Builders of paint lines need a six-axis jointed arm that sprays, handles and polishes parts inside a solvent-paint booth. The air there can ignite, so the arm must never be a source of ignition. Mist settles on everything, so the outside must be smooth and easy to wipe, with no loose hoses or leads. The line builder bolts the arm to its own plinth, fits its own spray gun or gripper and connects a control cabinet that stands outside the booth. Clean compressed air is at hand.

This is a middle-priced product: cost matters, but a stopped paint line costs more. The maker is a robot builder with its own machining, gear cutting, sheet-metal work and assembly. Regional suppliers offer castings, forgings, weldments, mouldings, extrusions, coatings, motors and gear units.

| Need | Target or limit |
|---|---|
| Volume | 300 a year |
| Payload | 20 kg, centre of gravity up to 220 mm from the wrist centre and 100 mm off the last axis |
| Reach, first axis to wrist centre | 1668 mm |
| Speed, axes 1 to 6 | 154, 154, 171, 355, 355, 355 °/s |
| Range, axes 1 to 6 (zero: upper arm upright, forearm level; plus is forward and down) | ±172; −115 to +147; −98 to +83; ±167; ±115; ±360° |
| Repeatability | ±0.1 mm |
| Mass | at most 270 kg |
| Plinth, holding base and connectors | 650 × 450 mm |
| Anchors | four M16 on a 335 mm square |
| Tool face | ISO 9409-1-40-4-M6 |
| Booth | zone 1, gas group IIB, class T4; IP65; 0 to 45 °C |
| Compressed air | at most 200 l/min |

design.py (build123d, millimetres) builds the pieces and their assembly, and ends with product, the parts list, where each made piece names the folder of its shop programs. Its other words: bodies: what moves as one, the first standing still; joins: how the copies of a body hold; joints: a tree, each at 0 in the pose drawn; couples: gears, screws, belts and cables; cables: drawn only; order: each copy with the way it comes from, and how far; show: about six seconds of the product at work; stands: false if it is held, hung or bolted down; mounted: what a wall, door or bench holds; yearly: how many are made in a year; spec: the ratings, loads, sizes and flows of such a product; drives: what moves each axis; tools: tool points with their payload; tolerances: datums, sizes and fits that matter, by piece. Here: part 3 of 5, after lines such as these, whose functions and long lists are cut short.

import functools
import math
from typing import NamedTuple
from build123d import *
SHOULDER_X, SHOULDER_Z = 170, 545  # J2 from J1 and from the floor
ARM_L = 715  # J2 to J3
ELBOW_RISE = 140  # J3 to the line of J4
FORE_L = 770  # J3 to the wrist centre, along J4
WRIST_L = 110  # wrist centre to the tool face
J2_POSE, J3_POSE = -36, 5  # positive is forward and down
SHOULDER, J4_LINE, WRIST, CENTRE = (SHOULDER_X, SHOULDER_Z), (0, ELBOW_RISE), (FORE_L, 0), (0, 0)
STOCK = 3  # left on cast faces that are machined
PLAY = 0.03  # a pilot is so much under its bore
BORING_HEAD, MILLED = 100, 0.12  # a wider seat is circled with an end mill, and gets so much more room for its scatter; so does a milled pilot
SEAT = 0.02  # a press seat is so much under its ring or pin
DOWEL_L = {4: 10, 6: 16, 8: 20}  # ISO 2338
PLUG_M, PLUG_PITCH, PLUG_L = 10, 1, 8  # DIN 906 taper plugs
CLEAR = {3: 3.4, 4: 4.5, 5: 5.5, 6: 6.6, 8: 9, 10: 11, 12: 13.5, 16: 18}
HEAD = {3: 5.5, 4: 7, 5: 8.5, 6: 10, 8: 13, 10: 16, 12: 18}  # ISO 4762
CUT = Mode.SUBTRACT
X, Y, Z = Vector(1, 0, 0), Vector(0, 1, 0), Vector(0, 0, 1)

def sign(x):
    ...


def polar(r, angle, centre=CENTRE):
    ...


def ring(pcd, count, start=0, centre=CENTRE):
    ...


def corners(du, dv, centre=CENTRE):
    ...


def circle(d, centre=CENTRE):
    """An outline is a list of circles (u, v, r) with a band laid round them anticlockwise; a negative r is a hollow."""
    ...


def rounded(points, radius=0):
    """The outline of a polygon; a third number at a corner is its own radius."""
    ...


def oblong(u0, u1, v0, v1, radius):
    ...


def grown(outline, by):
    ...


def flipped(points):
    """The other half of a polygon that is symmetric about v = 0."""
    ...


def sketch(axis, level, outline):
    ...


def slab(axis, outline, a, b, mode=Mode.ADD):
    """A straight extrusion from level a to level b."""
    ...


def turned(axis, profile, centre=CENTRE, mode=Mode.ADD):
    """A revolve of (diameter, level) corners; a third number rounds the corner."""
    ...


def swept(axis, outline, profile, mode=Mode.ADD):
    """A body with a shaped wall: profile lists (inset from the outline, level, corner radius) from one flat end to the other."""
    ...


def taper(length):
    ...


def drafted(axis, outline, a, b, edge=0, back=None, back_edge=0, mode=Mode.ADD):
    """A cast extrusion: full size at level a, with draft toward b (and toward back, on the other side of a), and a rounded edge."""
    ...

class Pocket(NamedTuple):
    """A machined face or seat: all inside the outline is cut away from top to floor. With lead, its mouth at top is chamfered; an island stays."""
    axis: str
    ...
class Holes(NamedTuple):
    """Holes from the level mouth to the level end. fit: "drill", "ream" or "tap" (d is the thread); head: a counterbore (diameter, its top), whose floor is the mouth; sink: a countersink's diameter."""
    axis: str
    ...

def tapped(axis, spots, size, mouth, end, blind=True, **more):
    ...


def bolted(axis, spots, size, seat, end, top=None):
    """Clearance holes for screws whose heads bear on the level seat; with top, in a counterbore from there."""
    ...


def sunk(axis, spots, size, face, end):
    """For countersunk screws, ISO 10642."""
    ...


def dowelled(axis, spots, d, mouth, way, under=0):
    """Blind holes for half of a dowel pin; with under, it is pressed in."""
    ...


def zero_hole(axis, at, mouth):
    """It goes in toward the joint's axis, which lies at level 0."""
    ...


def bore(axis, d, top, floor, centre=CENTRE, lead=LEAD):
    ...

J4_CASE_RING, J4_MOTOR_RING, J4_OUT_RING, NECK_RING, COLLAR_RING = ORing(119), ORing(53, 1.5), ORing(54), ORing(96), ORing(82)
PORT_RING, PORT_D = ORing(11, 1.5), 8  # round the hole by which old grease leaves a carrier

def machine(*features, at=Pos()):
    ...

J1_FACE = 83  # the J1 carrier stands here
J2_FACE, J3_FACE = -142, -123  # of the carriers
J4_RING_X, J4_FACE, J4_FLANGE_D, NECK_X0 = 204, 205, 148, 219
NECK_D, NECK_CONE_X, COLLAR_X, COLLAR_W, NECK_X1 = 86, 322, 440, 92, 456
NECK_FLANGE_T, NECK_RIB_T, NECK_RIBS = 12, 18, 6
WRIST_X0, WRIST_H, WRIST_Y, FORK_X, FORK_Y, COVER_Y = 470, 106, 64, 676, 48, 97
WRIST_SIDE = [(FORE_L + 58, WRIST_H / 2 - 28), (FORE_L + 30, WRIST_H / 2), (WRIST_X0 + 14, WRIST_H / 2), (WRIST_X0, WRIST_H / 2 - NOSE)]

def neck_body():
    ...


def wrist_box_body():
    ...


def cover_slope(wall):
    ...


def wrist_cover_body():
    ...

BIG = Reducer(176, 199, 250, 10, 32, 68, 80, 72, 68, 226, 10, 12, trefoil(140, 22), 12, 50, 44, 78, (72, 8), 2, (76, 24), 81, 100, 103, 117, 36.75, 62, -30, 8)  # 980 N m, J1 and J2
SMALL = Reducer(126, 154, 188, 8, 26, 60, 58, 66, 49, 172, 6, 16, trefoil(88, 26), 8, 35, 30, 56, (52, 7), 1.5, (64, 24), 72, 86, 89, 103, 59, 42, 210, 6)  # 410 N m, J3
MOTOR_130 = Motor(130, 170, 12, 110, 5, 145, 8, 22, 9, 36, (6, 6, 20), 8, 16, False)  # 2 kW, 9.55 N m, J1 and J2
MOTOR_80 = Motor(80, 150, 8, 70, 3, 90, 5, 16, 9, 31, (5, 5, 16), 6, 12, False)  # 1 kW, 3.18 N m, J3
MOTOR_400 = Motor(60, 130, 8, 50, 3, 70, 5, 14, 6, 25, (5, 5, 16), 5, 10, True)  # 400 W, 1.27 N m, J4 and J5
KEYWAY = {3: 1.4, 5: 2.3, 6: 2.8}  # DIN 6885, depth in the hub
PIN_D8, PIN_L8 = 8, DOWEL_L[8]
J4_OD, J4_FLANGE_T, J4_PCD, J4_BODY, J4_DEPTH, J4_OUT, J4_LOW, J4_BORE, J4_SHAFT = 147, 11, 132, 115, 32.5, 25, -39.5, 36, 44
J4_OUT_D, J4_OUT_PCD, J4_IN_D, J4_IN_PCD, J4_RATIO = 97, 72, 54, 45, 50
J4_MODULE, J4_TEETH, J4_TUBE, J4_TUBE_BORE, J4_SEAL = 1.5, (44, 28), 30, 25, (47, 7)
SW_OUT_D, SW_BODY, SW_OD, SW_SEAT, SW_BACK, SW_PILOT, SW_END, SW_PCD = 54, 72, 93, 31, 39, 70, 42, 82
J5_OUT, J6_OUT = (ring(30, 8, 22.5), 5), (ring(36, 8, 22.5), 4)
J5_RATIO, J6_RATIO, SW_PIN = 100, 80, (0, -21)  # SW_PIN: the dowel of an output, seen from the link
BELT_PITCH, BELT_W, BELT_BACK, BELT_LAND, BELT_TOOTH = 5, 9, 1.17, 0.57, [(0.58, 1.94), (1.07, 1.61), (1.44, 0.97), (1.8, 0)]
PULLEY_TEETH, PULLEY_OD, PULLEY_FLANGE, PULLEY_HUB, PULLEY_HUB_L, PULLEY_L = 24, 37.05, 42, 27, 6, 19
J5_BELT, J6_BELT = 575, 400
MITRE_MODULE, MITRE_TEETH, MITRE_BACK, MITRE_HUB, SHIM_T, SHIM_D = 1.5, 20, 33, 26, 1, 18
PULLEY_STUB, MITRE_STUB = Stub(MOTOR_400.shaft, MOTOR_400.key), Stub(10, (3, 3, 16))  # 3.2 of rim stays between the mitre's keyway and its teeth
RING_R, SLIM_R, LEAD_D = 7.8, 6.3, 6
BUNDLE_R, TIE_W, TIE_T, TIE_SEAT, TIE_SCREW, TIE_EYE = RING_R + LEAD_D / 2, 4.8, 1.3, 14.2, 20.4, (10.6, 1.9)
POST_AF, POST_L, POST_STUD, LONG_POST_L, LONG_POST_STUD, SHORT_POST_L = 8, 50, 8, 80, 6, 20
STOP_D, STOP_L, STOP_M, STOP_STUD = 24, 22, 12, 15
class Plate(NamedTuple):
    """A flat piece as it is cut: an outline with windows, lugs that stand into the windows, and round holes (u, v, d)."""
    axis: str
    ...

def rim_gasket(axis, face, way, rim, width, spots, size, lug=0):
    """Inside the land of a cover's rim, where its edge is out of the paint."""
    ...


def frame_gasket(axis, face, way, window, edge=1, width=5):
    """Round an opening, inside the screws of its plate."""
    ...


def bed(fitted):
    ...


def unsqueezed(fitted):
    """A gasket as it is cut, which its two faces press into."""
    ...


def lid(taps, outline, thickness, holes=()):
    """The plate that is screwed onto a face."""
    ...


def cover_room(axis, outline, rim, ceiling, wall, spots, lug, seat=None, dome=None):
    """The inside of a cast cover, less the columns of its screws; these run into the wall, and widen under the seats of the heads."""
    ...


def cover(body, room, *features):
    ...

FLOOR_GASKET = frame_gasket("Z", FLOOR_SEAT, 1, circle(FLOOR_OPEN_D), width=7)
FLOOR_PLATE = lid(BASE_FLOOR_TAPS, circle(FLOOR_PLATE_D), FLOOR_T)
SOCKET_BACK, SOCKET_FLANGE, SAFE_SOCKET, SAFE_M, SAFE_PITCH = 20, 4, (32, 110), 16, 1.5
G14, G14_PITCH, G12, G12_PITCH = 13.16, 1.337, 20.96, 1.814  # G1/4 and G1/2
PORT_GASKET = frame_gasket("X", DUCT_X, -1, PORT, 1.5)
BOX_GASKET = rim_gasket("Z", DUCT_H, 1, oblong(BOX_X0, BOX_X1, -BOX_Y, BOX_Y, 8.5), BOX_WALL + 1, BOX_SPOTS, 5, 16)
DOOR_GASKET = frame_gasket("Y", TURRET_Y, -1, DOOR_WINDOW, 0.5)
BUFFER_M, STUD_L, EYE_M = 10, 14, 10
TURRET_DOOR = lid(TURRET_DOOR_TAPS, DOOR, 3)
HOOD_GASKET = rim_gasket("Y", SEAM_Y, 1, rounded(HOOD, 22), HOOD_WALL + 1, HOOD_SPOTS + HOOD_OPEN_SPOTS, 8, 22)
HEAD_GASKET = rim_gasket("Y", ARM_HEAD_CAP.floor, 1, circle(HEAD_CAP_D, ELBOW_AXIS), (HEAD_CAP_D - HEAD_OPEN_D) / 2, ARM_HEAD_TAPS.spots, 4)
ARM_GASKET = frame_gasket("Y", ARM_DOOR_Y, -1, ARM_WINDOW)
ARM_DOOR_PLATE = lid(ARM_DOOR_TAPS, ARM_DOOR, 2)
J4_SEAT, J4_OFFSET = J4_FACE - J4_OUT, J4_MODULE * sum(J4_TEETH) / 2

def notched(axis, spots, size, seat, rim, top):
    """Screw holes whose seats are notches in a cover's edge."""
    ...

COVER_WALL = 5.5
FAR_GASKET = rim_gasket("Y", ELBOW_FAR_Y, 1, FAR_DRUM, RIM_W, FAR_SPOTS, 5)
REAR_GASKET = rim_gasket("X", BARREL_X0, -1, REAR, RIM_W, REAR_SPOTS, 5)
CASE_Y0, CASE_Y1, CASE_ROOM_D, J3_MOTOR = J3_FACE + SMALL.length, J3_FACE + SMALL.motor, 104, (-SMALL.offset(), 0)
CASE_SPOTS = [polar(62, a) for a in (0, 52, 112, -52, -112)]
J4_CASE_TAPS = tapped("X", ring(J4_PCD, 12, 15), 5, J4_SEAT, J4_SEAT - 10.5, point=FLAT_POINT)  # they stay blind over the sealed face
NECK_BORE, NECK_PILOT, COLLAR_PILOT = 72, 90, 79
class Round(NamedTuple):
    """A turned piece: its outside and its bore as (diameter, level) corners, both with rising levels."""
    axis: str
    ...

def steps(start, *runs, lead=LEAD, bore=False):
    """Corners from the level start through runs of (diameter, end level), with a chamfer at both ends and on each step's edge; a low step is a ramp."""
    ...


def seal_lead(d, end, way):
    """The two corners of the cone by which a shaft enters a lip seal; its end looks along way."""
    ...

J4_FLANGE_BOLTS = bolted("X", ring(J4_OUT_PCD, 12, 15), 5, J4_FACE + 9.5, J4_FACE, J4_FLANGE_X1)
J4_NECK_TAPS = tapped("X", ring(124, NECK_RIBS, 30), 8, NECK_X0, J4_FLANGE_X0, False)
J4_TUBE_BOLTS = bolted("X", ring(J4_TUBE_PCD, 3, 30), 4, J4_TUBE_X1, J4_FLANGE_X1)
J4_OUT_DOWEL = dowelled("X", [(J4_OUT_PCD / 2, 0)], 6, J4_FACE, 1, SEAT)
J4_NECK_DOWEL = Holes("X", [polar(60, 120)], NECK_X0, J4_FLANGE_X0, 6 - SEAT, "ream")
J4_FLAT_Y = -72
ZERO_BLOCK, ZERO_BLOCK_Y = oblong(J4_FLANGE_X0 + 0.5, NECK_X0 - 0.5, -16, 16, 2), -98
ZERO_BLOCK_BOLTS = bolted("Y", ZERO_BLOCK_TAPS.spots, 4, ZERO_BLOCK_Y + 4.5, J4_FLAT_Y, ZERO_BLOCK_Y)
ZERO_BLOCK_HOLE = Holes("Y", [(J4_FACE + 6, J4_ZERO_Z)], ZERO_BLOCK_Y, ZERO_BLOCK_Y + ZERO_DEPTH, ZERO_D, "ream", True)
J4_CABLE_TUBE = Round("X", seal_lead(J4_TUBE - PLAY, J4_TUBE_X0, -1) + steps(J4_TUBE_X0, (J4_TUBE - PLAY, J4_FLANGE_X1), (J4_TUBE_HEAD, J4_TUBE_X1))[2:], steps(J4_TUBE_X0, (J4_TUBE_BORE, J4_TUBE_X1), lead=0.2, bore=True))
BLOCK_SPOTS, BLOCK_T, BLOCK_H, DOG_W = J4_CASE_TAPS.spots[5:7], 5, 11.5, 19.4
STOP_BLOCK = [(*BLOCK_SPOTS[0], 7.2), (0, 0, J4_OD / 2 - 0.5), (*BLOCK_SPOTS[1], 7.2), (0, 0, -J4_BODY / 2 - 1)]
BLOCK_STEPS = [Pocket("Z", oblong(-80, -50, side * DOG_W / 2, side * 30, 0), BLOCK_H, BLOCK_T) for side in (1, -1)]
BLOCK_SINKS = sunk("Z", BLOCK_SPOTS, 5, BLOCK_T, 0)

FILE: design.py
def make_zero_block():
    with BuildPart() as block:
        slab("Y", ZERO_BLOCK, J4_FLAT_Y, ZERO_BLOCK_Y)
        machine(ZERO_BLOCK_BOLTS, ZERO_BLOCK_HOLE)
    return block.part


def make_stop_block():
    with BuildPart() as block:
        slab("Z", STOP_BLOCK, 0, BLOCK_H)
        machine(*BLOCK_STEPS, BLOCK_SINKS)
    return block.part


COLLAR_SPOTS = corners(37, 37)
NECK_BACK = Pocket("X", circle(J4_FLANGE_D + 2), NECK_X0 - 2 * STOCK, NECK_X0)
NECK_SEAT = bore("X", NECK_PILOT, NECK_X0, NECK_X0 + 4)
NECK_GROOVE = NECK_RING.groove("X", NECK_X0, -1)
NECK_FLANGE_BOLTS = bolted("X", J4_NECK_TAPS.spots, 8, NECK_X0 + NECK_FLANGE_T, NECK_X0)
NECK_SCALLOPS = [Pocket("X", circle(56, s), NECK_FLANGE_BOLTS.mouth + 6, NECK_FLANGE_BOLTS.mouth) for s in ring(164, NECK_RIBS, 30)]  # seats of the heads, between the ribs
NECK_END = Pocket("X", oblong(-50, 50, -50, 50, 0), NECK_X1 + 3 * STOCK, NECK_X1 + 3)
NECK_SPIGOT = Pocket("X", circle(138), NECK_X1 + 3, NECK_X1, island=circle(COLLAR_PILOT - MILLED))
NECK_UNDER = Pocket("X", circle(200), COLLAR_X - 5, COLLAR_X, island=circle(NECK_D + 2))
NECK_BOLTS = bolted("X", COLLAR_SPOTS, 6, COLLAR_X, NECK_X1)
NECK_DOWEL = dowelled("X", J4_NECK_DOWEL.spots, 6, NECK_X0, 1)
COLLAR_DOWEL = Holes("X", [(40, 27.5)], NECK_X1, COLLAR_X, 6 - SEAT, "ream")
NECK_LUG_X, NECK_LUG_Y = COLLAR_X - 8, 24  # the harness is tied here, as far from J4 as a hand reaches
NECK_POST_TAP = tapped("X", [(NECK_LUG_Y, 0)], 5, NECK_LUG_X, NECK_LUG_X - POST_STUD - 1.5, head=(14, NECK_LUG_X + STOCK + 1))


@functools.cache
def neck_room():
    with BuildPart() as room:
        turned("X", [(0, NECK_X0 - 46), (NECK_BORE + 4, NECK_X0 - 45), (NECK_BORE + 4, 260), (NECK_BORE, NECK_CONE_X), (NECK_BORE, NECK_X1 + 45), (0, NECK_X1 + 46)])
        swept("X", [(NECK_LUG_Y, 0, 5.5), (NECK_BORE / 2 + 4, 0, 7)], [(0, NECK_LUG_X - 17, 3), (0, NECK_LUG_X + STOCK, 1)], CUT)
    return room.part


def make_neck():
    with BuildPart() as neck:
        add(neck_body())
        add(neck_room(), mode=CUT)
        machine(NECK_BACK, NECK_SEAT, NECK_GROOVE, NECK_FLANGE_BOLTS, *NECK_SCALLOPS, NECK_END, NECK_SPIGOT, NECK_UNDER, NECK_BOLTS, NECK_DOWEL, COLLAR_DOWEL, NECK_POST_TAP)
    return neck.part


# ---------------------------------------------------------------- wrist box, covers and motor plates
BELT_SPAN = lambda length: (length - PULLEY_TEETH * BELT_PITCH) / 2
J5_MOTOR_X, J6_MOTOR_X = FORE_L - BELT_SPAN(J5_BELT), FORE_L - BELT_SPAN(J6_BELT)
WRIST_ROOM = oblong(WRIST_X0 + 16, FORK_X - 11, -42, 42, 8)
PILLAR_X, PILLAR_Z, PILLAR_D, MOTOR_PLATE_T, SLIDE = 39, 35, 14, 6, 2.5
J5_FACE, BIG_BEARING, SMALL_BEARING, FORK_SEAL, CROSS_SEAL = 27, (60, 78, 10), (15, 28, 7), (59, SW_BODY, 5), (15, 26, 7)
BEARING_Y = BIG_BEARING[2] - WRIST_Y
COVER_SPOTS = [(x, side * z) for x, z in ((495, 47.5), (592, 47.5), (698, 47.5), (FORE_L + 38, 38)) for side in (1, -1)]
WRIST_SIDES = [Pocket("Y", grown(rounded(WRIST_SIDE + flipped(WRIST_SIDE), 8), 3), side * (WRIST_Y + STOCK), side * WRIST_Y) for side in (1, -1)]
WRIST_COVER_TAPS = [tapped("Y", COVER_SPOTS, 4, side * WRIST_Y, side * (WRIST_Y - 10)) for side in (1, -1)]
WRIST_PLATE_TAPS = [tapped("Y", corners(PILLAR_X, PILLAR_Z, (x, 0)), 5, side * WRIST_Y, side * (WRIST_Y - 11)) for side, x in ((1, J5_MOTOR_X), (-1, J6_MOTOR_X))]
WRIST_J5_WELL = bore("Y", SW_OD + 1, WRIST_Y, J5_FACE + SW_SEAT, WRIST, 0)
WRIST_J5_BORE = bore("Y", SW_BODY, WRIST_J5_WELL.floor, FORK_Y - 2, WRIST)
WRIST_J5_TAPS = tapped("Y", ring(SW_PCD, 8, 22.5, WRIST), 4, WRIST_J5_WELL.floor, FORK_Y - 1, False)
# the fork bearing's outer ring is clamped on its shoulder; the J5 reducer locates the tilting body, so the trunnion floats in the inner ring. A lip seal keeps paint from both
WRIST_BEARING = bore("Y", BIG_BEARING[1] - SEAT, -WRIST_Y, BEARING_Y, WRIST)
WRIST_SEAL = bore("Y", FORK_SEAL[1], BEARING_Y, 2 - FORK_Y, WRIST, 0.4)
WRIST_CLAMP_TAPS = tapped("Y", ring(88, 3, 60, WRIST), 4, -WRIST_Y, 8.5 - WRIST_Y)
BEARING_PLATE = lid(WRIST_CLAMP_TAPS, [c for s in WRIST_CLAMP_TAPS.spots for c in ((*s, 5.5), (*WRIST, 43))], 3, [(*WRIST, SW_BODY + 1)])
CLIP_X, CLIP_Z, CLIP_ARM = FORE_L - 58, 32, 10  # the ends of the air tubes are clipped here
WRIST_CLIP_TAPS = [tapped("Y", [(CLIP_X, CLIP_Z - CLIP_ARM)], 4, side * WRIST_Y, side * (WRIST_Y - 7)) for side in (1, -1)]
WRIST_ZERO = zero_hole("Z", (FORE_L, 8 - WRIST_Y), WRIST_H / 2)
WRIST_BACK = Pocket("X", oblong(-49, 49, -49, 49, 0), NECK_X1 - 2 * STOCK, NECK_X1)
WRIST_SEAT = bore("X", COLLAR_PILOT, NECK_X1, NECK_X1 + 4, lead=0.4)
WRIST_GROOVE = COLLAR_RING.groove("X", NECK_X1, -1)
WRIST_TAPS = tapped("X", COLLAR_SPOTS, 6, NECK_X1, NECK_X1 + 16)
WRIST_DOWEL = dowelled("X", COLLAR_DOWEL.spots, 6, NECK_X1, 1)


@functools.cache
def wrist_box_rooms():
    """The motors' room with its openings, and the gap of the fork."""
    with BuildPart() as room:
        drafted("Y", grown(WRIST_ROOM, 1), 0, WRIST_Y + 35, back=-WRIST_Y - 35)
        for taps in WRIST_PLATE_TAPS:
            for s in taps.spots:
                drafted("Y", [(*s, PILLAR_D / 2 + 1.5), (s[0], s[1] + sign(s[1]) * 14, PILLAR_D / 2 + 2)], sign(taps.mouth) * (WRIST_Y + 36), sign(taps.mouth) * 26, 3, mode=CUT)
        turned("X", [(0, NECK_X1 - 46), (NECK_BORE + 2, NECK_X1 - 45), (NECK_BORE + 2, WRIST_X0 + 20), (0, WRIST_X0 + 20)])
    with BuildPart() as gap:
        drafted("Z", oblong(FORK_X - 1, FORE_L + 100, -FORK_Y - 1, FORK_Y + 1, 8), 0, WRIST_H / 2 + 20, back=-WRIST_H / 2 - 20)
    return room.part, gap.part


def make_wrist_box():
    with BuildPart() as box:
        add(wrist_box_body())
        add(list(wrist_box_rooms()), mode=CUT)
        machine(*WRIST_SIDES, *WRIST_COVER_TAPS, *WRIST_PLATE_TAPS, WRIST_J5_WELL, WRIST_J5_BORE, WRIST_J5_TAPS, WRIST_BEARING, WRIST_SEAL, WRIST_CLAMP_TAPS, *WRIST_CLIP_TAPS)
        machine(WRIST_BACK, WRIST_SEAT, WRIST_GROOVE, WRIST_TAPS, WRIST_DOWEL, WRIST_ZERO)
    return box.part


COVER = rounded(WRIST_SIDE + flipped(WRIST_SIDE), 12)
COVER_GASKET = rim_gasket("Y", WRIST_Y, 1, COVER, COVER_WALL + 0.5, COVER_SPOTS, 4, 10.6)
COVER_RIM = Pocket("Y", grown(COVER, 2), WRIST_Y - STOCK, WRIST_Y)
COVER_SCREWS = notched("Y", COVER_SPOTS, 4, WRIST_Y + 17, WRIST_Y, COVER_Y)

def wrist_cover_room():
    with BuildPart() as dome:
        swept("Y", COVER, [(COVER_WALL, COVER_RIM.top), (COVER_WALL + 0.6, COVER_Y - 11, 3), (9, COVER_Y - COVER_WALL, 2)])
        slab("Z", rounded(cover_slope(COVER_WALL + 1)), -WRIST_H, WRIST_H, CUT)
    return cover_room("Y", COVER, WRIST_Y, COVER_Y - COVER_WALL, COVER_WALL, COVER_SPOTS, 10, COVER_SCREWS[0].floor, dome.part)


def make_wrist_cover():
    return cover(wrist_cover_body(), wrist_cover_room(), COVER_RIM, bed(COVER_GASKET), *COVER_SCREWS)


MOTOR_PLATE = Plate("Z", 0, MOTOR_PLATE_T, oblong(-49, 49, -41, 41, 6), [(0, 0, MOTOR_400.spigot + 0.3)], [[(u - SLIDE, v, CLEAR[5] / 2), (u + SLIDE, v, CLEAR[5] / 2)] for u, v in corners(PILLAR_X, PILLAR_Z)])
MOTOR_PLATE_TAPS = tapped("Z", MOTOR_400.spots(), MOTOR_400.screw, MOTOR_PLATE_T, 0, False)


def make_motor_plate():
    """Slides on its slots to tension the belt."""
    with BuildPart() as plate:
        add(MOTOR_PLATE.part())
        machine(MOTOR_PLATE_TAPS)
    return plate.part


# ---------------------------------------------------------------- tilting body, about the wrist centre
TILT_D, TILT_Y, TILT_BORE, TILT_FLOOR, FLANGE_T = 84, 46, 40, 18, 10
J6_FACE = WRIST_L - FLANGE_T
TILT_X = J6_FACE - SW_BACK
LID, LID_WINDOW, LID_Z = oblong(-12, 40, -22, 22, 5), oblong(0, 28, -12, 12, 6), -44
LID_SPOTS = corners(20.5, 16.5, (14, 0))
TILT_FAR = Pocket("Y", oblong(-45, 48, -46, 46, 0), TILT_Y + STOCK, TILT_Y)
TILT_NEAR = TILT_FAR._replace(top=-TILT_Y - STOCK, floor=-TILT_Y)
TILT_WELL = bore("Y", SW_BODY + 1.5, TILT_Y, J5_FACE + 1.5, lead=0)
TILT_SEAT = bore("Y", SW_OUT_D + PLAY, TILT_WELL.floor, J5_FACE, lead=0.4)
TILT_CROSS = bore("Y", TILT_BORE, -TILT_Y, TILT_FLOOR)
TILT_BOLTS = Holes("Y", J5_OUT[0], TILT_FLOOR + 5, J5_FACE, CLEAR[5], head=(9.5, TILT_FLOOR))
TILT_TAPS = tapped("Y", ring(49, 6, 30), 4, -TILT_Y, 12 - TILT_Y)
TILT_FRONT = Pocket("X", circle(SW_OD + 6), TILT_X + 2 * STOCK, TILT_X)
TILT_PILOT = bore("X", SW_PILOT, TILT_X, J6_FACE - SW_END - 0.5)
TILT_WAY = bore("X", 36, TILT_PILOT.floor, 4, lead=0)
TILT_FRONT_TAPS = tapped("X", ring(SW_PCD, 8, 22.5), 4, TILT_X, TILT_X - 9)
TILT_LID_FACE = Pocket("Z", grown(LID, 2), LID_Z - 2 * STOCK, LID_Z)
TILT_WINDOW = Pocket("Z", LID_WINDOW, LID_Z, -8)
TILT_LID_TAPS = tapped("Z", LID_SPOTS, 3, LID_Z, LID_Z + 8)
LID_GASKET = frame_gasket("Z", LID_Z, 1, LID_WINDOW)
TILT_DOWEL = dowelled("Y", [SW_PIN], 4, J5_FACE, -1)
TILT_ZERO = zero_hole("Z", (0, 8 - TILT_Y), TILT_D / 2 + 0.5)


@functools.cache
def tilting_outside():
    with BuildPart() as body:
        drafted("Y", [(0, 0, TILT_D / 2 + 1), (34, -26, 12), (34, 26, 12)], 0, TILT_Y + STOCK, 2, back=-TILT_Y - STOCK, back_edge=2)
        turned("X", [(0, 20), (SW_OD - 22, 20), (SW_OD - 12, 44, 10), (SW_OD, TILT_X - 12, 3), (SW_OD, TILT_X + 2 * STOCK), (0, TILT_X + 2 * STOCK)])
        slab("Z", rounded([(TILT_X + STOCK, -60), (TILT_X + STOCK + taper(60), 0), (TILT_X + STOCK, 60), (80, 60), (80, -60)]), -60, 60, CUT)
        drafted("Y", oblong(-13, 41, LID_Z - STOCK, -20, 3), 0, 24, 2, back=-24, back_edge=2)
        drafted("Y", circle(SW_BODY - 4), TILT_Y + STOCK, J5_FACE + 4, 3, mode=CUT)
    return body.part


def tilting_body_room():
    """The two cored bores, which cross."""
    with BuildPart() as room:
        drafted("Y", circle(TILT_BORE - 2 * STOCK), TILT_FLOOR - STOCK, -TILT_Y - 35)
        turned("X", [(0, 0), (30, 0), (30, TILT_X + 35), (0, TILT_X + 38)])
    return room.part


def make_tilting_body():
    with BuildPart() as body:
        add(tilting_outside())
        add(tilting_body_room(), mode=CUT)
        machine(TILT_FAR, TILT_WELL, TILT_SEAT, TILT_NEAR, TILT_CROSS, TILT_BOLTS, TILT_TAPS, TILT_DOWEL, TILT_ZERO)
        machine(TILT_FRONT, TILT_PILOT, TILT_WAY, TILT_FRONT_TAPS, TILT_LID_FACE, TILT_WINDOW, bed(LID_GASKET), TILT_LID_TAPS)
    return body.part


GEAR_LID = lid(TILT_LID_TAPS, LID, 3)
CAP_X = J6_FACE - SW_SEAT
WRIST_CAP = Round("X", [(SW_OD - 1, CAP_X), (SW_OD, CAP_X + 0.5), (SW_OD, 84), (SW_OD - 4, 87), (80, 87), (79, 95), (76, J6_FACE - 3)], steps(CAP_X, (SW_BODY + PLAY, J6_FACE - 3), bore=True))
WRIST_CAP_BOLTS = Holes("X", TILT_FRONT_TAPS.spots, 83, CAP_X, CLEAR[4], head=(7.5, J6_FACE - 3))
WRIST_CAP_PIN = dowelled("Z", [(CAP_X + 8, 0)], 4, SW_OD / 2, -1, SEAT)  # J6 is at zero when the tool flange's pin hole stands in line with this pin
# ISO 9409-1-40-4-M6
TOOL_FLANGE = Round("X", steps(J6_FACE - 2, (24 - PLAY, J6_FACE), (50, WRIST_L)), steps(J6_FACE - 2, (10, WRIST_L - 4), (25, WRIST_L), lead=0.4, bore=True))
TOOL_TAPS = tapped("X", ring(40, 4, 45), 6, WRIST_L, J6_FACE, False)
TOOL_PIN = Holes("X", [(0, 20)], WRIST_L, J6_FACE, 6, "ream")
TOOL_BOLTS = Holes("X", J6_OUT[0], WRIST_L - 4.5, J6_FACE, CLEAR[4], head=(7.5, WRIST_L))
TOOL_DOWEL = Holes("X", [SW_PIN], WRIST_L, J6_FACE, 4, "ream")
TRUNNION_Y0, TRUNNION_Y1, TRUNNION_SEAT = -WRIST_Y - 1, -MITRE_BACK - SHIM_T, BIG_BEARING[0] - SEAT
CROSS_SEAL_Y, BEARING_SLIP = TRUNNION_Y1 - SMALL_BEARING[2] - 2, SMALL_BEARING[1] + SEAT / 2  # the small bearings are pressed on their shaft, and slide into the trunnion
TRUNNION = Round("Y", [*steps(TRUNNION_Y0, (TRUNNION_SEAT, BEARING_Y + 0.6), lead=0.49), *seal_lead(FORK_SEAL[0], -TILT_Y, 1), *steps(TRUNNION_Y0, (TRUNNION_SEAT, -TILT_Y), (TILT_BORE - PLAY, TRUNNION_Y1))[-3:]],
                 steps(TRUNNION_Y0, (BEARING_SLIP, TRUNNION_Y0 + SMALL_BEARING[2]), (CROSS_SEAL[1], CROSS_SEAL_Y), (24, TRUNNION_Y1 - SMALL_BEARING[2]), (BEARING_SLIP, TRUNNION_Y1), lead=0.3, bore=True))
TRUNNION_BOLTS = bolted("Y", TILT_TAPS.spots, 4, TRUNNION_Y0, -TILT_Y)
PULLEY_Y = WRIST_Y + MOTOR_400.shoulder  # where the pulleys' hubs begin
CROSS_END = -12
CROSS_SHAFT = Round("Y", steps(-PULLEY_Y - PULLEY_L, (PULLEY_STUB.shaft - 0.01, -PULLEY_Y), (19, TRUNNION_Y0), (SMALL_BEARING[0] + SEAT / 2, TRUNNION_Y1 - 0.2), (MITRE_STUB.shaft - 0.01, CROSS_END), lead=0.4))
CROSS_KEYS = [-PULLEY_Y - PULLEY_L / 2, (TRUNNION_Y1 + CROSS_END) / 2 - 0.5]


def keyseat(axis, middle, shaft, key):
    """A keyseat on the +x side of a shaft along y or z, DIN 6885."""
    width, height, length = key
    ends = [middle + s * (length - width) / 2 for s in (-1, 1)]
    return Pocket("X", [(end, 0, width / 2) if axis == "Y" else (0, end, width / 2) for end in ends], shaft / 2 + 1, shaft / 2 + KEYWAY[width] - 0.3 - height)


CROSS_SEATS = [keyseat("Y", y, *stub) for y, stub in zip(CROSS_KEYS, (PULLEY_STUB, MITRE_STUB))]


def machined(blank, *features):
    with BuildPart() as piece:
        add(blank.part())
        machine(*features)
    return piece.part


def make_wrist_cap():
    return machined(WRIST_CAP, WRIST_CAP_BOLTS, WRIST_CAP_PIN)


def make_tool_flange():
    return machined(TOOL_FLANGE, TOOL_TAPS, TOOL_PIN, TOOL_BOLTS, TOOL_DOWEL)


def make_trunnion():
    return machined(TRUNNION, TRUNNION_BOLTS)


def make_cross_shaft():
    return machined(CROSS_SHAFT, *CROSS_SEATS)


def make_j4_tube():
    return machined(J4_CABLE_TUBE, J4_TUBE_BOLTS)


# ---------------------------------------------------------------- cable tubes and spur gears, along z
TUBE_FLANGE_T, TUBE_END, BACKLASH = 4, 4, 0.05  # a tube's end stands so far past the motor's seat; backlash of each wheel, in modules
LINER_WALL, LINER_PLAY, LINER_LIP, LINER_RIM, LINER_SEAT, LINER_DRAFT = 1.2, 0.2, 4, 4, 3, 0.55


def tube_blank(unit):
    d, end = unit.tube - PLAY, unit.motor + TUBE_END
    return Round("Z", steps(-TUBE_FLANGE_T, (unit.tube_flange, 0), (d, end), lead=1)[:-2] + seal_lead(d, end, 1), steps(-TUBE_FLANGE_T, (unit.tube_bore, end), lead=0.2, bore=True))


def tube_bolts(unit):
    return bolted("Z", unit.tube_spots(), 4, -TUBE_FLANGE_T, 0)


def make_big_tube():
    return machined(tube_blank(BIG), tube_bolts(BIG))


def make_small_tube():
    return machined(tube_blank(SMALL), tube_bolts(SMALL))


def liner(tube):
    """One goes into each end of a tube, so that the harness twists on a smooth trumpet and touches no steel."""
    d, length = tube.inside[1][0], (tube.inside[-1][1] - tube.inside[0][1]) / 2 - 0.3
    outer, inner, rim = d - LINER_PLAY, d - LINER_PLAY - 2 * LINER_WALL, d + 2 * LINER_RIM
    cone = 2 * (length + LINER_LIP) * math.tan(math.radians(LINER_DRAFT))
    with BuildPart() as half:
        turned("Z", [(inner, -LINER_LIP, LINER_LIP), (rim, -LINER_LIP, 1.2), (rim, 0), (outer, 0), (outer, LINER_SEAT), (outer - cone, length), (inner - cone, length)])
    return half.part


def make_big_liner():
    return liner(tube_blank(BIG))


def make_small_liner():
    return liner(tube_blank(SMALL))


def make_j4_liner():
    return liner(J4_CABLE_TUBE)


def tooth_angle(r, module, teeth):
    """Half a tooth's angle at the radius r: involute, 20 degrees."""
    involute = lambda a: math.tan(a) - a
    base = module * teeth / 2 * math.cos(math.radians(20))
    return math.degrees((math.pi / 2 - BACKLASH) / teeth + involute(math.radians(20)) - involute(math.acos(min(base / r, 1))))


def spur_outline(module, teeth, z):
    pitch = module * teeth / 2
    root, tip = pitch - 1.25 * module, pitch + module
    low = max(pitch * math.cos(math.radians(20)), root + 0.35 * module)
    radii = [low + (tip - low) * k / 4 for k in range(5)]
    foot = tooth_angle(low, module, teeth) + math.degrees(0.25 * module / root)
    edges = []
    for k in range(teeth):
        at = lambda r, a: Vector(*polar(r, k * 360 / teeth + a), z)
        up, down = ([at(r, side * tooth_angle(r, module, teeth)) for r in radii] for side in (-1, 1))
        knee = lambda side: at(root + 0.12 * module, side * (foot - math.degrees(0.17 * module / root)))
        edges += [Edge.make_three_point_arc(at(root, -foot), knee(-1), up[0]), Edge.make_spline(up), Edge.make_line(up[-1], down[-1]), Edge.make_spline(down[::-1]),
                  Edge.make_three_point_arc(down[0], knee(1), at(root, foot)), Edge.make_line(at(root, foot), at(root, 360 / teeth - foot))]
    return Face(Wire(edges))


class Gear(NamedTuple):
    """A spur gear with a hub above its teeth. It sits on a keyed shaft, or is screwed to a sleeve that enters the seat in its hub."""
    module: float
    teeth: int
    width: float
    hub: float
    length: float
    bore: float
    key: float = 0
    seat: tuple = None
    bolts: Holes = None

    def blank(self):
        inside = [(self.bore, self.length - self.seat[1]), (self.seat[0], self.length)] if self.seat else [(self.bore, self.length)]
        return Round("Z", [(self.module * (self.teeth + 2), 0), (self.module * (self.teeth + 2), self.width), (self.hub, self.width), (self.hub, self.length - 0.4), (self.hub - 0.8, self.length)], steps(0, *inside, lead=0.4, bore=True))

    def part(self):
        with BuildPart() as gear:
            add(self.blank().part())
            with BuildPart(mode=Mode.SUBTRACT):
                slab("Z", circle(self.module * (self.teeth + 4)), 0, self.width)
                extrude(spur_outline(self.module, self.teeth, 0), self.width, dir=(0, 0, 1), mode=CUT)
            if self.key:
                slab("Z", oblong(0, self.bore / 2 + KEYWAY[self.key], -self.key / 2, self.key / 2, 0), 0, self.length, CUT)
            if self.bolts:
                machine(self.bolts)
        return gear.part


def centre_gear(unit, size, hub):
    back = unit.gear_to - unit.sleeve_end
    return Gear(unit.module, unit.teeth[0], unit.gear_to - unit.gear_from, hub, back + 2.5, unit.tube + 4, seat=(unit.sleeve + PLAY, 2.5), bolts=bolted("Z", ring(unit.sleeve_pcd, 6), size, size + 1, back, 0))


def pinion(module, teeth, width, motor, hub):
    return Gear(module, teeth, width, hub, motor.shaft_l - motor.shoulder + 1, motor.shaft + 0.01, motor.key[0])


BIG_GEAR, SMALL_GEAR = centre_gear(BIG, 5, 92), centre_gear(SMALL, 4, 68)
BIG_PINION, SMALL_PINION = pinion(BIG.module, BIG.teeth[1], 22, MOTOR_130, 38), pinion(SMALL.module, SMALL.teeth[1], 16, MOTOR_80, 28)
J4_GEAR = Gear(J4_MODULE, J4_TEETH[0], 12, 60, 15, J4_TUBE + 4, seat=(J4_IN_D + PLAY, 2.5), bolts=bolted("Z", ring(J4_IN_PCD, 6), 4, 4.5, 12.5, 0))
J4_PINION = pinion(J4_MODULE, J4_TEETH[1], 13, MOTOR_400, 28)


def make_big_gear():
    return BIG_GEAR.part()


def make_big_pinion():
    return BIG_PINION.part()


def make_small_gear():
    return SMALL_GEAR.part()


def make_small_pinion():
    return SMALL_PINION.part()


def make_j4_gear():
    return J4_GEAR.part()


def make_j4_pinion():
    return J4_PINION.part()


WASHERS = {8: (32, 7), 6: (22, 5), 5: (20, 4.5)}  # they hold the pinions on their shafts: diameter and thickness, by screw


def end_washer(size):
    """The turned blank, and its countersunk hole."""
    d, t = WASHERS[size]
    return Round("Z", steps(0, (d, t), lead=0.4)), sunk("Z", [CENTRE], size, t, 0)


def make_big_washer():
    return machined(*end_washer(MOTOR_130.end_screw))


def make_j3_washer():
    return machined(*end_washer(MOTOR_80.end_screw))


def make_j4_washer():
    return machined(*end_washer(MOTOR_400.end_screw))


def make_floor_plate():
    return FLOOR_PLATE.part()


def make_turret_door():
    return TURRET_DOOR.part()


def make_arm_door():
    return ARM_DOOR_PLATE.part()


def make_gear_lid():
    return GEAR_LID.part()


def make_bearing_plate():
    return BEARING_PLATE.part()


def make_floor_gasket():
    return unsqueezed(FLOOR_GASKET).part()


def make_connector_gasket():
    return unsqueezed(PORT_GASKET).part()


def make_duct_gasket():
    return unsqueezed(BOX_GASKET).part()


def make_turret_gasket():
    return unsqueezed(DOOR_GASKET).part()


def make_shoulder_gasket():
    return unsqueezed(HOOD_GASKET).part()


def make_arm_gasket():
    return unsqueezed(ARM_GASKET).part()


def make_elbow_gasket():
    return unsqueezed(FAR_GASKET).part()


def make_rear_gasket():
    return unsqueezed(REAR_GASKET).part()


def make_wrist_gasket():
    return unsqueezed(COVER_GASKET).part()


def make_lid_gasket():
    return unsqueezed(LID_GASKET).part()


def make_head_gasket():
    return unsqueezed(HEAD_GASKET).part()


# ---------------------------------------------------------------- bought reducers, along z
def rod(d, a, b, centre=CENTRE, mode=Mode.ADD):
    return slab("Z", circle(d, centre), a, b, mode)


def sockets(*taps):
    """The tapped holes of a bought unit, plain and a little deeper than their threads."""
    for holes in taps:
        for s in holes.spots:
            rod(holes.d, holes.mouth, holes.end + sign(holes.end - holes.mouth), s, CUT)


def carrier_taps(unit):
    return [tapped("Z", unit.carrier_spots, unit.carrier_m, 0, 2 * unit.carrier_m), tapped("Z", unit.tube_spots(), 4, 0, 10)]


def sleeve_taps(unit, gear):
    return tapped("Z", gear.bolts.spots, gear.bolts.mouth - 1, unit.sleeve_end, unit.sleeve_end - 10)


SMALL_BACK_TAPS = tapped("Z", CASE_SPOTS, 5, SMALL.length, SMALL.length - 10)


def make_rv_case(unit):
    with BuildPart() as case:
        pilot = [(CASE_ROOM_D - PLAY, unit.length + 2)] * (unit is SMALL)
        add(Round("Z", steps(4, (unit.body - PLAY, unit.flange_from), (unit.flange, unit.seat), (unit.body - PLAY, unit.length), *pilot), steps(4, (unit.carrier + 0.4, 11.8), (unit.carrier + 10.4, 28.2), (unit.carrier + 0.4, unit.length - 12), (unit.sleeve + 0.4, unit.length + 2 * len(pilot)), lead=0.3, bore=True)).part())
        machine(unit.case_bolts())
        sockets(*[SMALL_BACK_TAPS] * len(pilot))
        rod(unit.case_dowel, unit.seat, unit.seat - DOWEL_L[unit.case_dowel] / 2, unit.case_pin(), CUT)
    return case.part


def make_rv_carrier(unit):
    with BuildPart() as carrier:
        end = unit.length - 12.2
        add(Round("Z", steps(0, (unit.carrier - PLAY, 12), (unit.carrier + 10, 28), (unit.carrier - PLAY, end)), steps(0, (unit.tube, 22), (unit.sleeve + 6.4, 34.2), (unit.sleeve + 0.4, end), bore=True)).part())
        sockets(*carrier_taps(unit))
        rod(PIN_D8, 0, PIN_L8 / 2, unit.pin(), CUT)
        rod(PORT_D, 0, end, unit.port(), CUT)
    return carrier.part


def make_rv_sleeve(unit, gear):
    with BuildPart() as sleeve:
        add(Round("Z", steps(22.2, (unit.sleeve + 6, 34), (unit.sleeve, unit.sleeve_end)), steps(22.2, (unit.tube + 4, unit.sleeve_end), bore=True)).part())
        sockets(sleeve_taps(unit, gear))
    return sleeve.part


J4_CASE_BOLTS = bolted("Z", J4_CASE_TAPS.spots, 5, J4_FLANGE_T, 0)
J4_OUT_TAPS, J4_IN_TAPS = tapped("Z", J4_FLANGE_BOLTS.spots, 5, J4_OUT, J4_OUT - 7.5), tapped("Z", ring(J4_IN_PCD, 6), 4, J4_LOW, J4_LOW + 4.5)


def make_j4_case():
    with BuildPart() as case:
        add(Round("Z", steps(-J4_DEPTH, (J4_BODY - PLAY, 0), (J4_OD, J4_FLANGE_T), (J4_BODY, J4_OUT - 3)), steps(-J4_DEPTH, (J4_SHAFT + 0.4, 2), (J4_OUT_D + 6.4, 12.2), (J4_OUT_D + 0.4, J4_OUT - 3), lead=0.3, bore=True)).part())
        machine(J4_CASE_BOLTS)
    return case.part


def make_j4_output():
    with BuildPart() as disc:
        add(Round("Z", steps(2.2, (J4_OUT_D + 6, 12), (J4_OUT_D, J4_OUT)), steps(2.2, (J4_SHAFT + 0.4, J4_OUT), lead=0.3, bore=True)).part())
        sockets(J4_OUT_TAPS)
        rod(6, J4_OUT, J4_OUT - DOWEL_L[6] / 2, J4_OUT_DOWEL.spots[0], CUT)
    return disc.part


def make_j4_input():
    with BuildPart() as shaft:
        add(Round("Z", steps(J4_LOW, (J4_IN_D, -J4_DEPTH - 0.2), (J4_SHAFT, J4_OUT + 1), lead=0.4), steps(J4_LOW, (J4_BORE, J4_OUT + 1), lead=0.4, bore=True)).part())
        sockets(J4_IN_TAPS)
    return shaft.part


SW_BOLTS = bolted("Z", ring(SW_PCD, 8, 22.5), 4, SW_BACK, SW_SEAT)
SW_JOURNAL, SW_DISC = 19, 20
J5_SHOULDER, J6_SHOULDER = PULLEY_Y - J5_FACE, J6_FACE - MITRE_BACK - SHIM_T
J5_SHAFT_END, J6_SHAFT_END = J5_SHOULDER + PULLEY_L, J6_FACE + CROSS_END
J5_KEY, J6_KEY = J5_SHOULDER + PULLEY_L / 2, J6_FACE + CROSS_KEYS[1]


def output_taps(pattern):
    return tapped("Z", *pattern, 0, 10)


def make_wrist_unit_case():
    with BuildPart() as case:
        add(Round("Z", steps(3, (SW_BODY - PLAY, SW_SEAT), (SW_OD, SW_BACK), (SW_PILOT - PLAY, SW_END)), steps(3, (SW_OUT_D + 0.4, 9.8), (SW_OUT_D + 8.4, SW_DISC + 0.2), (SW_JOURNAL + 20.4, SW_SEAT + 0.2), (SW_JOURNAL + 0.4, SW_END), lead=0.3, bore=True)).part())
        machine(SW_BOLTS)
    return case.part


def make_wrist_unit_output(pattern):
    with BuildPart() as disc:
        add(Round("Z", steps(0, (SW_OUT_D, 10), (SW_OUT_D + 8, SW_DISC), lead=0.4)).part())
        rod(24, 0, 2.5, mode=CUT)
        sockets(output_taps(pattern))
        rod(4, 0, DOWEL_L[4] / 2, (SW_PIN[0], -SW_PIN[1]), CUT)
    return disc.part


def make_wrist_unit_shaft(shoulder, end, key, stub):
    with BuildPart() as shaft:
        add(Round("Z", steps(SW_DISC + 0.2, (SW_JOURNAL + 20, SW_SEAT), (SW_JOURNAL, shoulder), (stub.shaft, end), lead=0.4)).part())
        machine(keyseat("Z", key, *stub))
    return shaft.part


# ---------------------------------------------------------------- servo motors, belts and mitre gears
def end_tap(motor):
    return tapped("Z", [CENTRE], motor.end_screw, -motor.shaft_l, 2.6 * motor.end_screw - motor.shaft_l)


def make_motor(motor):
    half, cap = motor.frame / 2, motor.length - (35 if motor.frame > 100 else 30)
    side = (motor.pcd / 2 - HEAD[motor.screw] / 2 - 1) * math.sqrt(2) - half
    with BuildPart() as case:
        slab("Z", oblong(-half, half, -half, half, motor.frame / 9), 0, motor.flange)
        slab("Z", rounded([p for u, v in corners(1, 1) for p in [(u * half, v * side), (u * side, v * half)][::u * v]], 3), motor.flange, cap)
        turned("Z", [(0, cap), (min(motor.frame - 8, 84), cap), (min(motor.frame - 8, 84), motor.length, 4), (0, motor.length)])
        add(Round("Z", steps(-motor.spigot_h, (motor.spigot - PLAY, 1))).part())
        for mouth, way in motor.plugs():
            with Locations(Location(Plane(Vector(mouth), Z if motor.tail_plugs else Y, way))):
                Box(motor.plug, motor.plug + 2, motor.plug + 2, align=(Align.CENTER, Align.CENTER, Align.MIN))
        rod(motor.shaft + 6.4, -motor.spigot_h, cap - 10, mode=CUT)
        rod(half + 1, motor.flange + 7.5, cap - 14, mode=CUT)
        machine(motor.bolts())
    return case.part


def make_rotor(motor):
    with BuildPart() as rotor:
        add(Round("Z", steps(-motor.shaft_l, (motor.shaft, -motor.shoulder), (motor.shaft + 6, motor.flange + 8), (motor.frame / 2, motor.length - 50), (motor.shaft + 6, motor.length - 45.2), lead=0.4)).part())
        machine(keyseat("Z", motor.key_level(), motor.shaft, motor.key))
        sockets(end_tap(motor))
    return rotor.part


@functools.cache
def make_key(key):
    """DIN 6885 A."""
    width, height, length = key
    with BuildPart() as bar:
        with BuildSketch():
            SlotOverall(length, width)
        extrude(amount=height)
    return bar.part


GRUB_L, PULLEY_GRUB, MITRE_GRUB = 4, PULLEY_HUB_L / 2, 6  # M4 set screws on the keys, and their levels


def keyed_bore(stub, length, grub):
    rod(stub.shaft + 0.01, 0, length, mode=CUT)
    slab("Z", oblong(0, stub.key_top() + 0.3, -stub.key[0] / 2, stub.key[0] / 2, 0), 0, length, CUT)
    slab("X", circle(4, (0, grub)), stub.key_top(), 20, CUT)


def make_pulley(flanged):
    """Only a motor's pulley has flanges: the belt is laid round it, and slid sideways onto the other."""
    with BuildPart() as pulley:
        rod(PULLEY_HUB, 0, PULLEY_HUB_L)
        rod(PULLEY_OD, PULLEY_HUB_L, PULLEY_L)
        with BuildSketch(Plane.XY.offset(PULLEY_HUB_L)):
            with PolarLocations(PULLEY_OD / 2, PULLEY_TEETH):
                SlotOverall(4.4, 3.3)
        extrude(amount=PULLEY_L - PULLEY_HUB_L, mode=CUT)
        for z in (PULLEY_HUB_L, PULLEY_L - 1) * flanged:
            rod(PULLEY_FLANGE, z, z + 1)
        keyed_bore(PULLEY_STUB, PULLEY_L, PULLEY_GRUB)
    return pulley.part


def make_belt(length):
    """Round two equal pulleys, at the origin and along x."""
    span, r = BELT_SPAN(length), PULLEY_TEETH * BELT_PITCH / 2 / math.pi

    def along(s, out):
        back, s = divmod(s % length, length / 2)
        x, y = (s, r + out) if s < span else polar(r + out, 90 - math.degrees((s - span) / r), (span, 0))
        return (span - x, -y, -BELT_W / 2) if back else (x, y, -BELT_W / 2)

    tooth = [(-u, depth) for u, depth in BELT_TOOTH[::-1]] + BELT_TOOTH
    inside = Wire.make_polygon([along(k * BELT_PITCH + u, -BELT_LAND - depth) for k in range(length // BELT_PITCH) for u, depth in tooth])
    with BuildPart() as belt:
        extrude(Face(sketch("Z", -BELT_W / 2, [(0, 0, r + BELT_BACK), (span, 0, r + BELT_BACK)]).outer_wire(), [inside]), BELT_W, dir=Z)
    return belt.part


def make_mitre_gear():
    """Its back is z = 0, and the apex of its cone stands MITRE_BACK above. Its curved Zerol teeth are drawn straight"""
    cone, face, m = MITRE_MODULE * MITRE_TEETH / math.sqrt(2), 6, MITRE_MODULE
    on_cone = lambda up, scale: (scale * (cone + up) / math.sqrt(2), MITRE_BACK - scale * (cone - up) / math.sqrt(2))
    flank = [(cone + m * k, math.radians(tooth_angle(cone + m * k, m, 2 * cone / m) - 0.1)) for k in (-1.45, -0.8, -0.35, 0.1, 0.55, 1)]
    section = [(r * math.sin(a) * side, r * math.cos(a) - cone) for side in (-1, 1) for r, a in flank[::-side]]
    inner = 1 - face / cone
    with BuildPart() as gear:
        heel, toe = on_cone(-1.25 * m, 1), on_cone(-1.25 * m, inner)
        turned("Z", [(0, 0), (MITRE_HUB - 1, 0), (MITRE_HUB, 0.5), (MITRE_HUB, heel[1] - heel[0] + MITRE_HUB / 2), (2 * heel[0], heel[1]), (2 * toe[0], toe[1]), (0, toe[1])])
        tooth = Solid.make_loft([Wire.make_polygon([(on_cone(up, s)[0], s * y, on_cone(up, s)[1]) for y, up in section]) for s in (0.995, inner + 0.005)], ruled=True)
        add([tooth.rotate(Axis.Z, k * 360 / MITRE_TEETH) for k in range(MITRE_TEETH)])
        keyed_bore(MITRE_STUB, MITRE_BACK, MITRE_GRUB)
    return gear.part


# ---------------------------------------------------------------- standard parts
def hexagon(across, a, b, mode=Mode.ADD):
    return slab("Z", rounded(ring(across * 2 / math.sqrt(3), 6)), a, b, mode)


@functools.cache
def make_screw(standard, size, length):
    tip = [(0, -length), (0.78 * size, -length), (size, 0.12 * size - length)]
    shapes = {"ISO4762": ([(size, 0), (HEAD[size], 0), (HEAD[size], 0.9 * size), (HEAD[size] - 0.2 * size, size)], 0.8), "ISO10642": ([(size, -0.62 * size), (2.24 * size, 0)], 0.62),
              "ISO7380": ([(size, 0), (1.9 * size, 0), (1.9 * size, 0.1 * size), (1.5 * size, 0.4 * size), (0.9 * size, 0.55 * size)], 0.62), "ISO4026": ([(size, 0)], 0.5)}
    head, key = shapes[standard]
    with BuildPart() as screw:
        turned("Z", [*tip, *head, (0, head[-1][1])])
        hexagon(key * size, head[-1][1], head[-1][1] - 0.45 * size, CUT)
    return screw.part


@functools.cache
def make_ring(bore_d, outer, height, lead=0):
    """Shims, washers and the rings of bearings."""
    with BuildPart() as piece:
        rod(outer, 0, height)
        rod(bore_d, 0, height, mode=CUT)
        if lead:
            chamfer(piece.edges().filter_by(GeomType.CIRCLE), lead)
    return piece.part


def make_fork_bearing(inner):
    """The row of balls is drawn as part of the inner ring"""
    bore_d, outer, width = BIG_BEARING
    middle = (bore_d + outer) / 2
    with BuildPart() as race:
        add(make_ring(bore_d, middle - 0.2, width, 0.3) if inner else make_ring(middle + 0.2, outer, width, 0.3))
        with Locations((0, 0, width / 2)):
            Torus(middle / 2, 2.4 if inner else 2.5, mode=Mode.ADD if inner else CUT)
    return race.part


@functools.cache
def make_dowel(d):
    with BuildPart() as pin:
        add(Round("Z", steps(0, (d, DOWEL_L[d]), lead=d / 10)).part())
    return pin.part


@functools.cache
def make_o_ring(size):
    with BuildPart() as cord:
        Torus((size.bore + size.cord) / 2, size.cord / 2)
    return cord.part


@functools.cache
def make_shaft_seal(shaft, outer, width):
    """DIN 3760 A; the grease is on the +z side."""
    shell = [(0.93, 0), (1, 0.1), (1, 0.9), (0.93, 1), (0.72, 1), (0.72, 0.28)]
    lip = [(0.3, 0.28), (0.25, 0.42), (0.41, 0.6), (0.41, 0.75), (0.3, 0.95), (0.23, 0.95), (0, 0.72), (0.2, 0.28), (0.22, 0)]
    with BuildPart() as seal:
        turned("Z", [(shaft + a * (outer - shaft), b * width) for a, b in shell] + [(shaft + 2 * a * width, b * width) for a, b in lip])
    return seal.part


M5_WASHER = (5.3, 10, 1)  # ISO 7089
EYE_L, G14_L, G12_L, G14_HEXAGON, BONDED_SEAL, BIG_BONDED_SEAL = 17, 8, 18, 22, (13.74, 20.57, 2.03), (21.54, 28.58, 2.49)


@functools.cache
def make_plug(d, length):
    with BuildPart() as plug:
        add(Round("Z", steps(-length, (d, 0))).part())
        hexagon(d / 2, 0, -length / 2, CUT)
    return plug.part


def make_hexagon_plug():
    with BuildPart() as plug:
        add(Round("Z", steps(-PLUG_L, (PLUG_M, 3))).part())
        hexagon(17, 2, 11)
    return plug.part


def make_eye_bolt():
    """DIN 580."""
    with BuildPart() as bolt:
        turned("Z", [(0, -EYE_L), (EYE_M - 2, -EYE_L), (EYE_M, 1 - EYE_L), (EYE_M, 0), (25, 0), (25, 3.6), (6, 8), (0, 8)])
        with Locations(Location((0, 0, 22.5), (90, 0, 0))):
            Torus(17.5, 5)
    return bolt.part


@functools.cache
def make_buffer(d, length):
    with BuildPart() as buffer:
        turned("Z", [(0, -STUD_L), (BUFFER_M - 2, -STUD_L), (BUFFER_M, 1 - STUD_L), (BUFFER_M, 0), (d, 0), (d, 6), (d - 2, 7), (d - 2, length, 5), (0, length)])
    return buffer.part


@functools.cache
def make_stop_pin():
    with BuildPart() as pin:
        turned("Z", [(0, -STOP_STUD), (STOP_M - 2, -STOP_STUD), (STOP_M, 1 - STOP_STUD), (STOP_M, 0), (STOP_D, 0), (STOP_D, STOP_L, 1.5), (0, STOP_L)])
        hexagon(8, STOP_L, STOP_L - 7, CUT)
    return pin.part


@functools.cache
def make_standoff(size, across, length, stud):
    with BuildPart() as standoff:
        hexagon(across, 0, length)
        rod(size, 0, -stud)
        rod(size, length, length - 2 * size, mode=CUT)
    return standoff.part


# Places in the bundle, across and up. A ring of eight leads and the earth wire lies round the air tube, and the thick leads of J1 and J2 outside it; four leads go on to the wrist.
RING = {name: polar(RING_R, a) for name, a in dict(P3=273, E3=231, P4=357, E4=315, P5=189, E5=147, P6=105, E6=39, earth=70).items()}
RING |= dict(P1=polar(14.4, 168), P2=polar(14.4, 210), E1=polar(12.3, 18), E2=polar(12.3, 336), air=CENTRE)
SLIM = dict(zip(("P6", "E5", "P5", "E6"), ring(2 * SLIM_R, 4, 45)), air=CENTRE)
CABLE_D = {name: {"P1": 9, "P2": 9, "earth": 3}.get(name, LEAD_D - name.startswith("E")) for name in RING}
BASE_OFF, NECK_OFF = BUNDLE_R + POST_AF / 2, SLIM["P6"][1] + (LEAD_D + POST_AF) / 2  # from a bundle's middle to that of the post that it is tied to


def with_post(places, leads, off, *angles):
    """The outline round the outer leads of a bundle, and those corners of the post under it that the strap touches."""
    return [*[(*places[name], CABLE_D[name] / 2) for name in leads.split()], *[(*polar(POST_AF / math.sqrt(3), a, (0, -off)), 0) for a in angles]]


def make_tie(outline, *eyes):
    """Drawn tight round a bundle that runs along z, with its tail cut off."""
    with BuildPart() as tie:
        slab("Z", grown(outline, TIE_T), -TIE_W / 2, TIE_W / 2)
        u, v, r = max(outline, key=lambda c: c[0] + c[2])
        if eyes:
            width, thickness = TIE_EYE
            slab("Y", [(x, 0, width / 2) for x in (min(0, *eyes), max(eyes))], -TIE_SEAT, thickness - TIE_SEAT)
            slab("Y", oblong(-2.8, 2.8, -4, 4, 0), thickness - TIE_SEAT, -BUNDLE_R + 1)
            for x in eyes:
                slab("Y", circle(5.3, (x, 0)), -TIE_SEAT, thickness - TIE_SEAT, CUT)
        else:
            slab("X", oblong(v - 4, v + 4, -4, 4, 0), u + r + 0.3, u + r + 5.9)
        slab("Z", outline, -TIE_W, TIE_W, CUT)
    return tie.part


CLIP_WALL, CLIP_W, CLIP_TAB = 1.5, 9.5, 2.4


def make_tube_clip():
    """A P-clip, whose screw stands on z and whose tube runs along y."""
    middle = LEAD_D / 2 + CLIP_WALL
    with BuildPart() as clip:
        slab("Z", oblong(-CLIP_W / 2, CLIP_ARM, -CLIP_W / 2, CLIP_W / 2, 0), 0, CLIP_TAB)
        slab("Y", circle(2 * middle, (CLIP_ARM, middle + 0.1)), -CLIP_W / 2, CLIP_W / 2)
        slab("Y", circle(LEAD_D, (CLIP_ARM, middle + 0.1)), -CLIP_W, CLIP_W, CUT)
        rod(CLEAR[4], 0, CLIP_TAB, mode=CUT)
    return clip.part


FORK_L, FORK_PITCH, FORK_D = 35, 10, 10.4

def make_air_fork():
    """A push-in Y-piece along x, with its stem at the origin."""
    with BuildPart() as fork:
        slab("X", circle(FORK_D), 0, FORK_L / 2)
        slab("X", [(-FORK_PITCH / 2, 0, FORK_D / 2), (FORK_PITCH / 2, 0, FORK_D / 2)], FORK_L / 2 - 4, FORK_L)
        slab("X", [(-FORK_PITCH / 2, 0, 2), (FORK_PITCH / 2, 0, 2)], FORK_L / 2 - 2, FORK_L / 2 + 2, CUT)
        for y, a, b in ((0, 0, FORK_L / 2 - 1), (-FORK_PITCH / 2, FORK_L, FORK_L / 2 + 1), (FORK_PITCH / 2, FORK_L, FORK_L / 2 + 1)):
            slab("X", circle(LEAD_D, (y, 0)), a, b, CUT)
    return fork.part


SWITCH_L, NOSE_L, FLOW_L, FLOW_GLAND = 48, 20, 45, (20, 0, 34)


def make_socket(socket):
    """With its key."""
    half, shell, room = socket.flange / 2, socket.barrel + 4, socket.barrel - 3
    with BuildPart() as body:
        slab("Z", oblong(-half, half, -half, half, 4), 0, SOCKET_FLANGE)
        turned("Z", [(0, -SOCKET_BACK), (socket.barrel, -SOCKET_BACK), (socket.barrel, 2), (shell, 2), (shell, 31), (shell - 2, 32), (room, 32), (room, 7), (0, 7)])
        slab("Z", oblong(-1.5, 1.5, room / 2 - 2, room / 2 + 1, 0), 7, 31)
        for pcd, count, d in socket.contacts:
            for s in ring(pcd, count):
                rod(d, 7, 15, s)
        machine(socket.bolts(), socket.groove())
    return body.part


def make_switch_socket():
    """M12, four pins; the O-ring under its hexagon isn't drawn"""
    with BuildPart() as body:
        turned("Z", [(0, -G14_L), (SAFE_M, -G14_L), (SAFE_M, 1), (12, 1), (12, 15), (9, 15), (9, 6), (0, 6)])
        hexagon(20, 0, 4)
        for s in ring(5, 4, 45):
            rod(1, 6, 12, s)
    return body.part


def make_air_inlet():
    with BuildPart() as union:
        turned("Z", [(0, -NOSE_L), (11, -NOSE_L), (11, -G14_L), (G14, -G14_L), (G14, 0), (14, 0), (14, 15), (0, 15)])
        hexagon(G14_HEXAGON, 0, 5)
        turned("Z", [(0, -NOSE_L), (6.1, -NOSE_L), (6.1, -10), (4, -10), (4, 2), (8.1, 2), (8.1, 15), (0, 15)], mode=CUT)
    return union.part


def make_relief_valve():
    with BuildPart() as valve:
        turned("Z", [(0, -G12_L), (G12, -G12_L), (G12, 0), (27, 0), (27, 36, 2), (0, 36)])
        hexagon(30, 0, 8)
        rod(15, -G12_L, 32, mode=CUT)
        slab("X", circle(12, (0, 22)), -15, 15, CUT)
    return valve.part


FLOW_TAP = tapped("Z", [CENTRE], G12, 0, 12, pitch=G12_PITCH)


def make_flow_switch():
    """It is screwed onto the relief valve's stud, so that all air that leaves the robot passes it."""
    with BuildPart() as switch:
        turned("Z", [(0, 0), (28, 0), (28, FLOW_L, 1), (0, FLOW_L)])
        hexagon(28.5, 0, 12)
        slab("X", circle(10, FLOW_GLAND[1:]), 0, FLOW_GLAND[0])
        rod(15, 0, FLOW_L, mode=CUT)
        sockets(FLOW_TAP)
    return switch.part


def make_pressure_switch():
    with BuildPart() as switch:
        turned("Z", [(0, -G14_L), (G14, -G14_L), (G14, 0), (24, 0), (24, SWITCH_L - 10, 2), (12, SWITCH_L - 10), (12, SWITCH_L), (0, SWITCH_L)])
        hexagon(27, 0, 10)
        rod(3, -G14_L, 4, mode=CUT)
    return switch.part


TAG_T, TAG_L = 0.8, 21


def make_earth_tag():
    with BuildPart() as tag:
        slab("Z", [(0, 0, 5), (12, 0, 2)], 0, TAG_T)
        slab("X", circle(4.4, (0, 2.4)), 10, TAG_L)
        rod(5.3, 0, TAG_T, mode=CUT)
    return tag.part


# ---------------------------------------------------------------- where the links and the drive units stand
def facing(origin, z, x=X):
    return Location(Plane(Vector(origin), x, z))


def level(frame, z, flip=False):
    return frame * Pos(0, 0, z) * Rot(180 * flip, 0, 0)


def way(frame, direction=Z):
    return (frame * Pos(direction)).position - frame.position


FLOOR = Pos()
ARM = Pos(SHOULDER_X, 0, SHOULDER_Z) * Rot(0, J2_POSE, 0)
ELBOW = ARM * Pos(0, 0, ARM_L) * Rot(0, J3_POSE, 0)
FORE = ELBOW * Pos(0, 0, ELBOW_RISE)
HAND = FORE * Pos(FORE_L, 0, 0)
SIDES = [FORE, FORE * Rot(180, 0, 0)]
J1, J2, J3 = Pos(0, 0, J1_FACE), facing((SHOULDER_X, J2_FACE, SHOULDER_Z), Y), ELBOW * facing((0, J3_FACE, 0), Y)
J1_CARRIER, J2_CARRIER, J3_CARRIER = J1 * Rot(0, 0, 90), ARM * facing((0, J2_FACE, 0), Y, -X), ARM * facing((0, J3_FACE, ARM_L), Y)
J4, J5, J6 = FORE * facing((J4_SEAT, 0, 0), X, Y), HAND * facing((0, J5_FACE, 0), Y), HAND * facing((J6_FACE, 0, 0), -X, Y)
# gears, pinions and pulleys are turned so that tooth meets gap
J4_IN, J5_IN, J6_IN = J4 * Rot(0, 0, 90), J5 * Rot(0, 0, 180 / PULLEY_TEETH), J6 * Rot(0, 0, 180 / MITRE_TEETH)
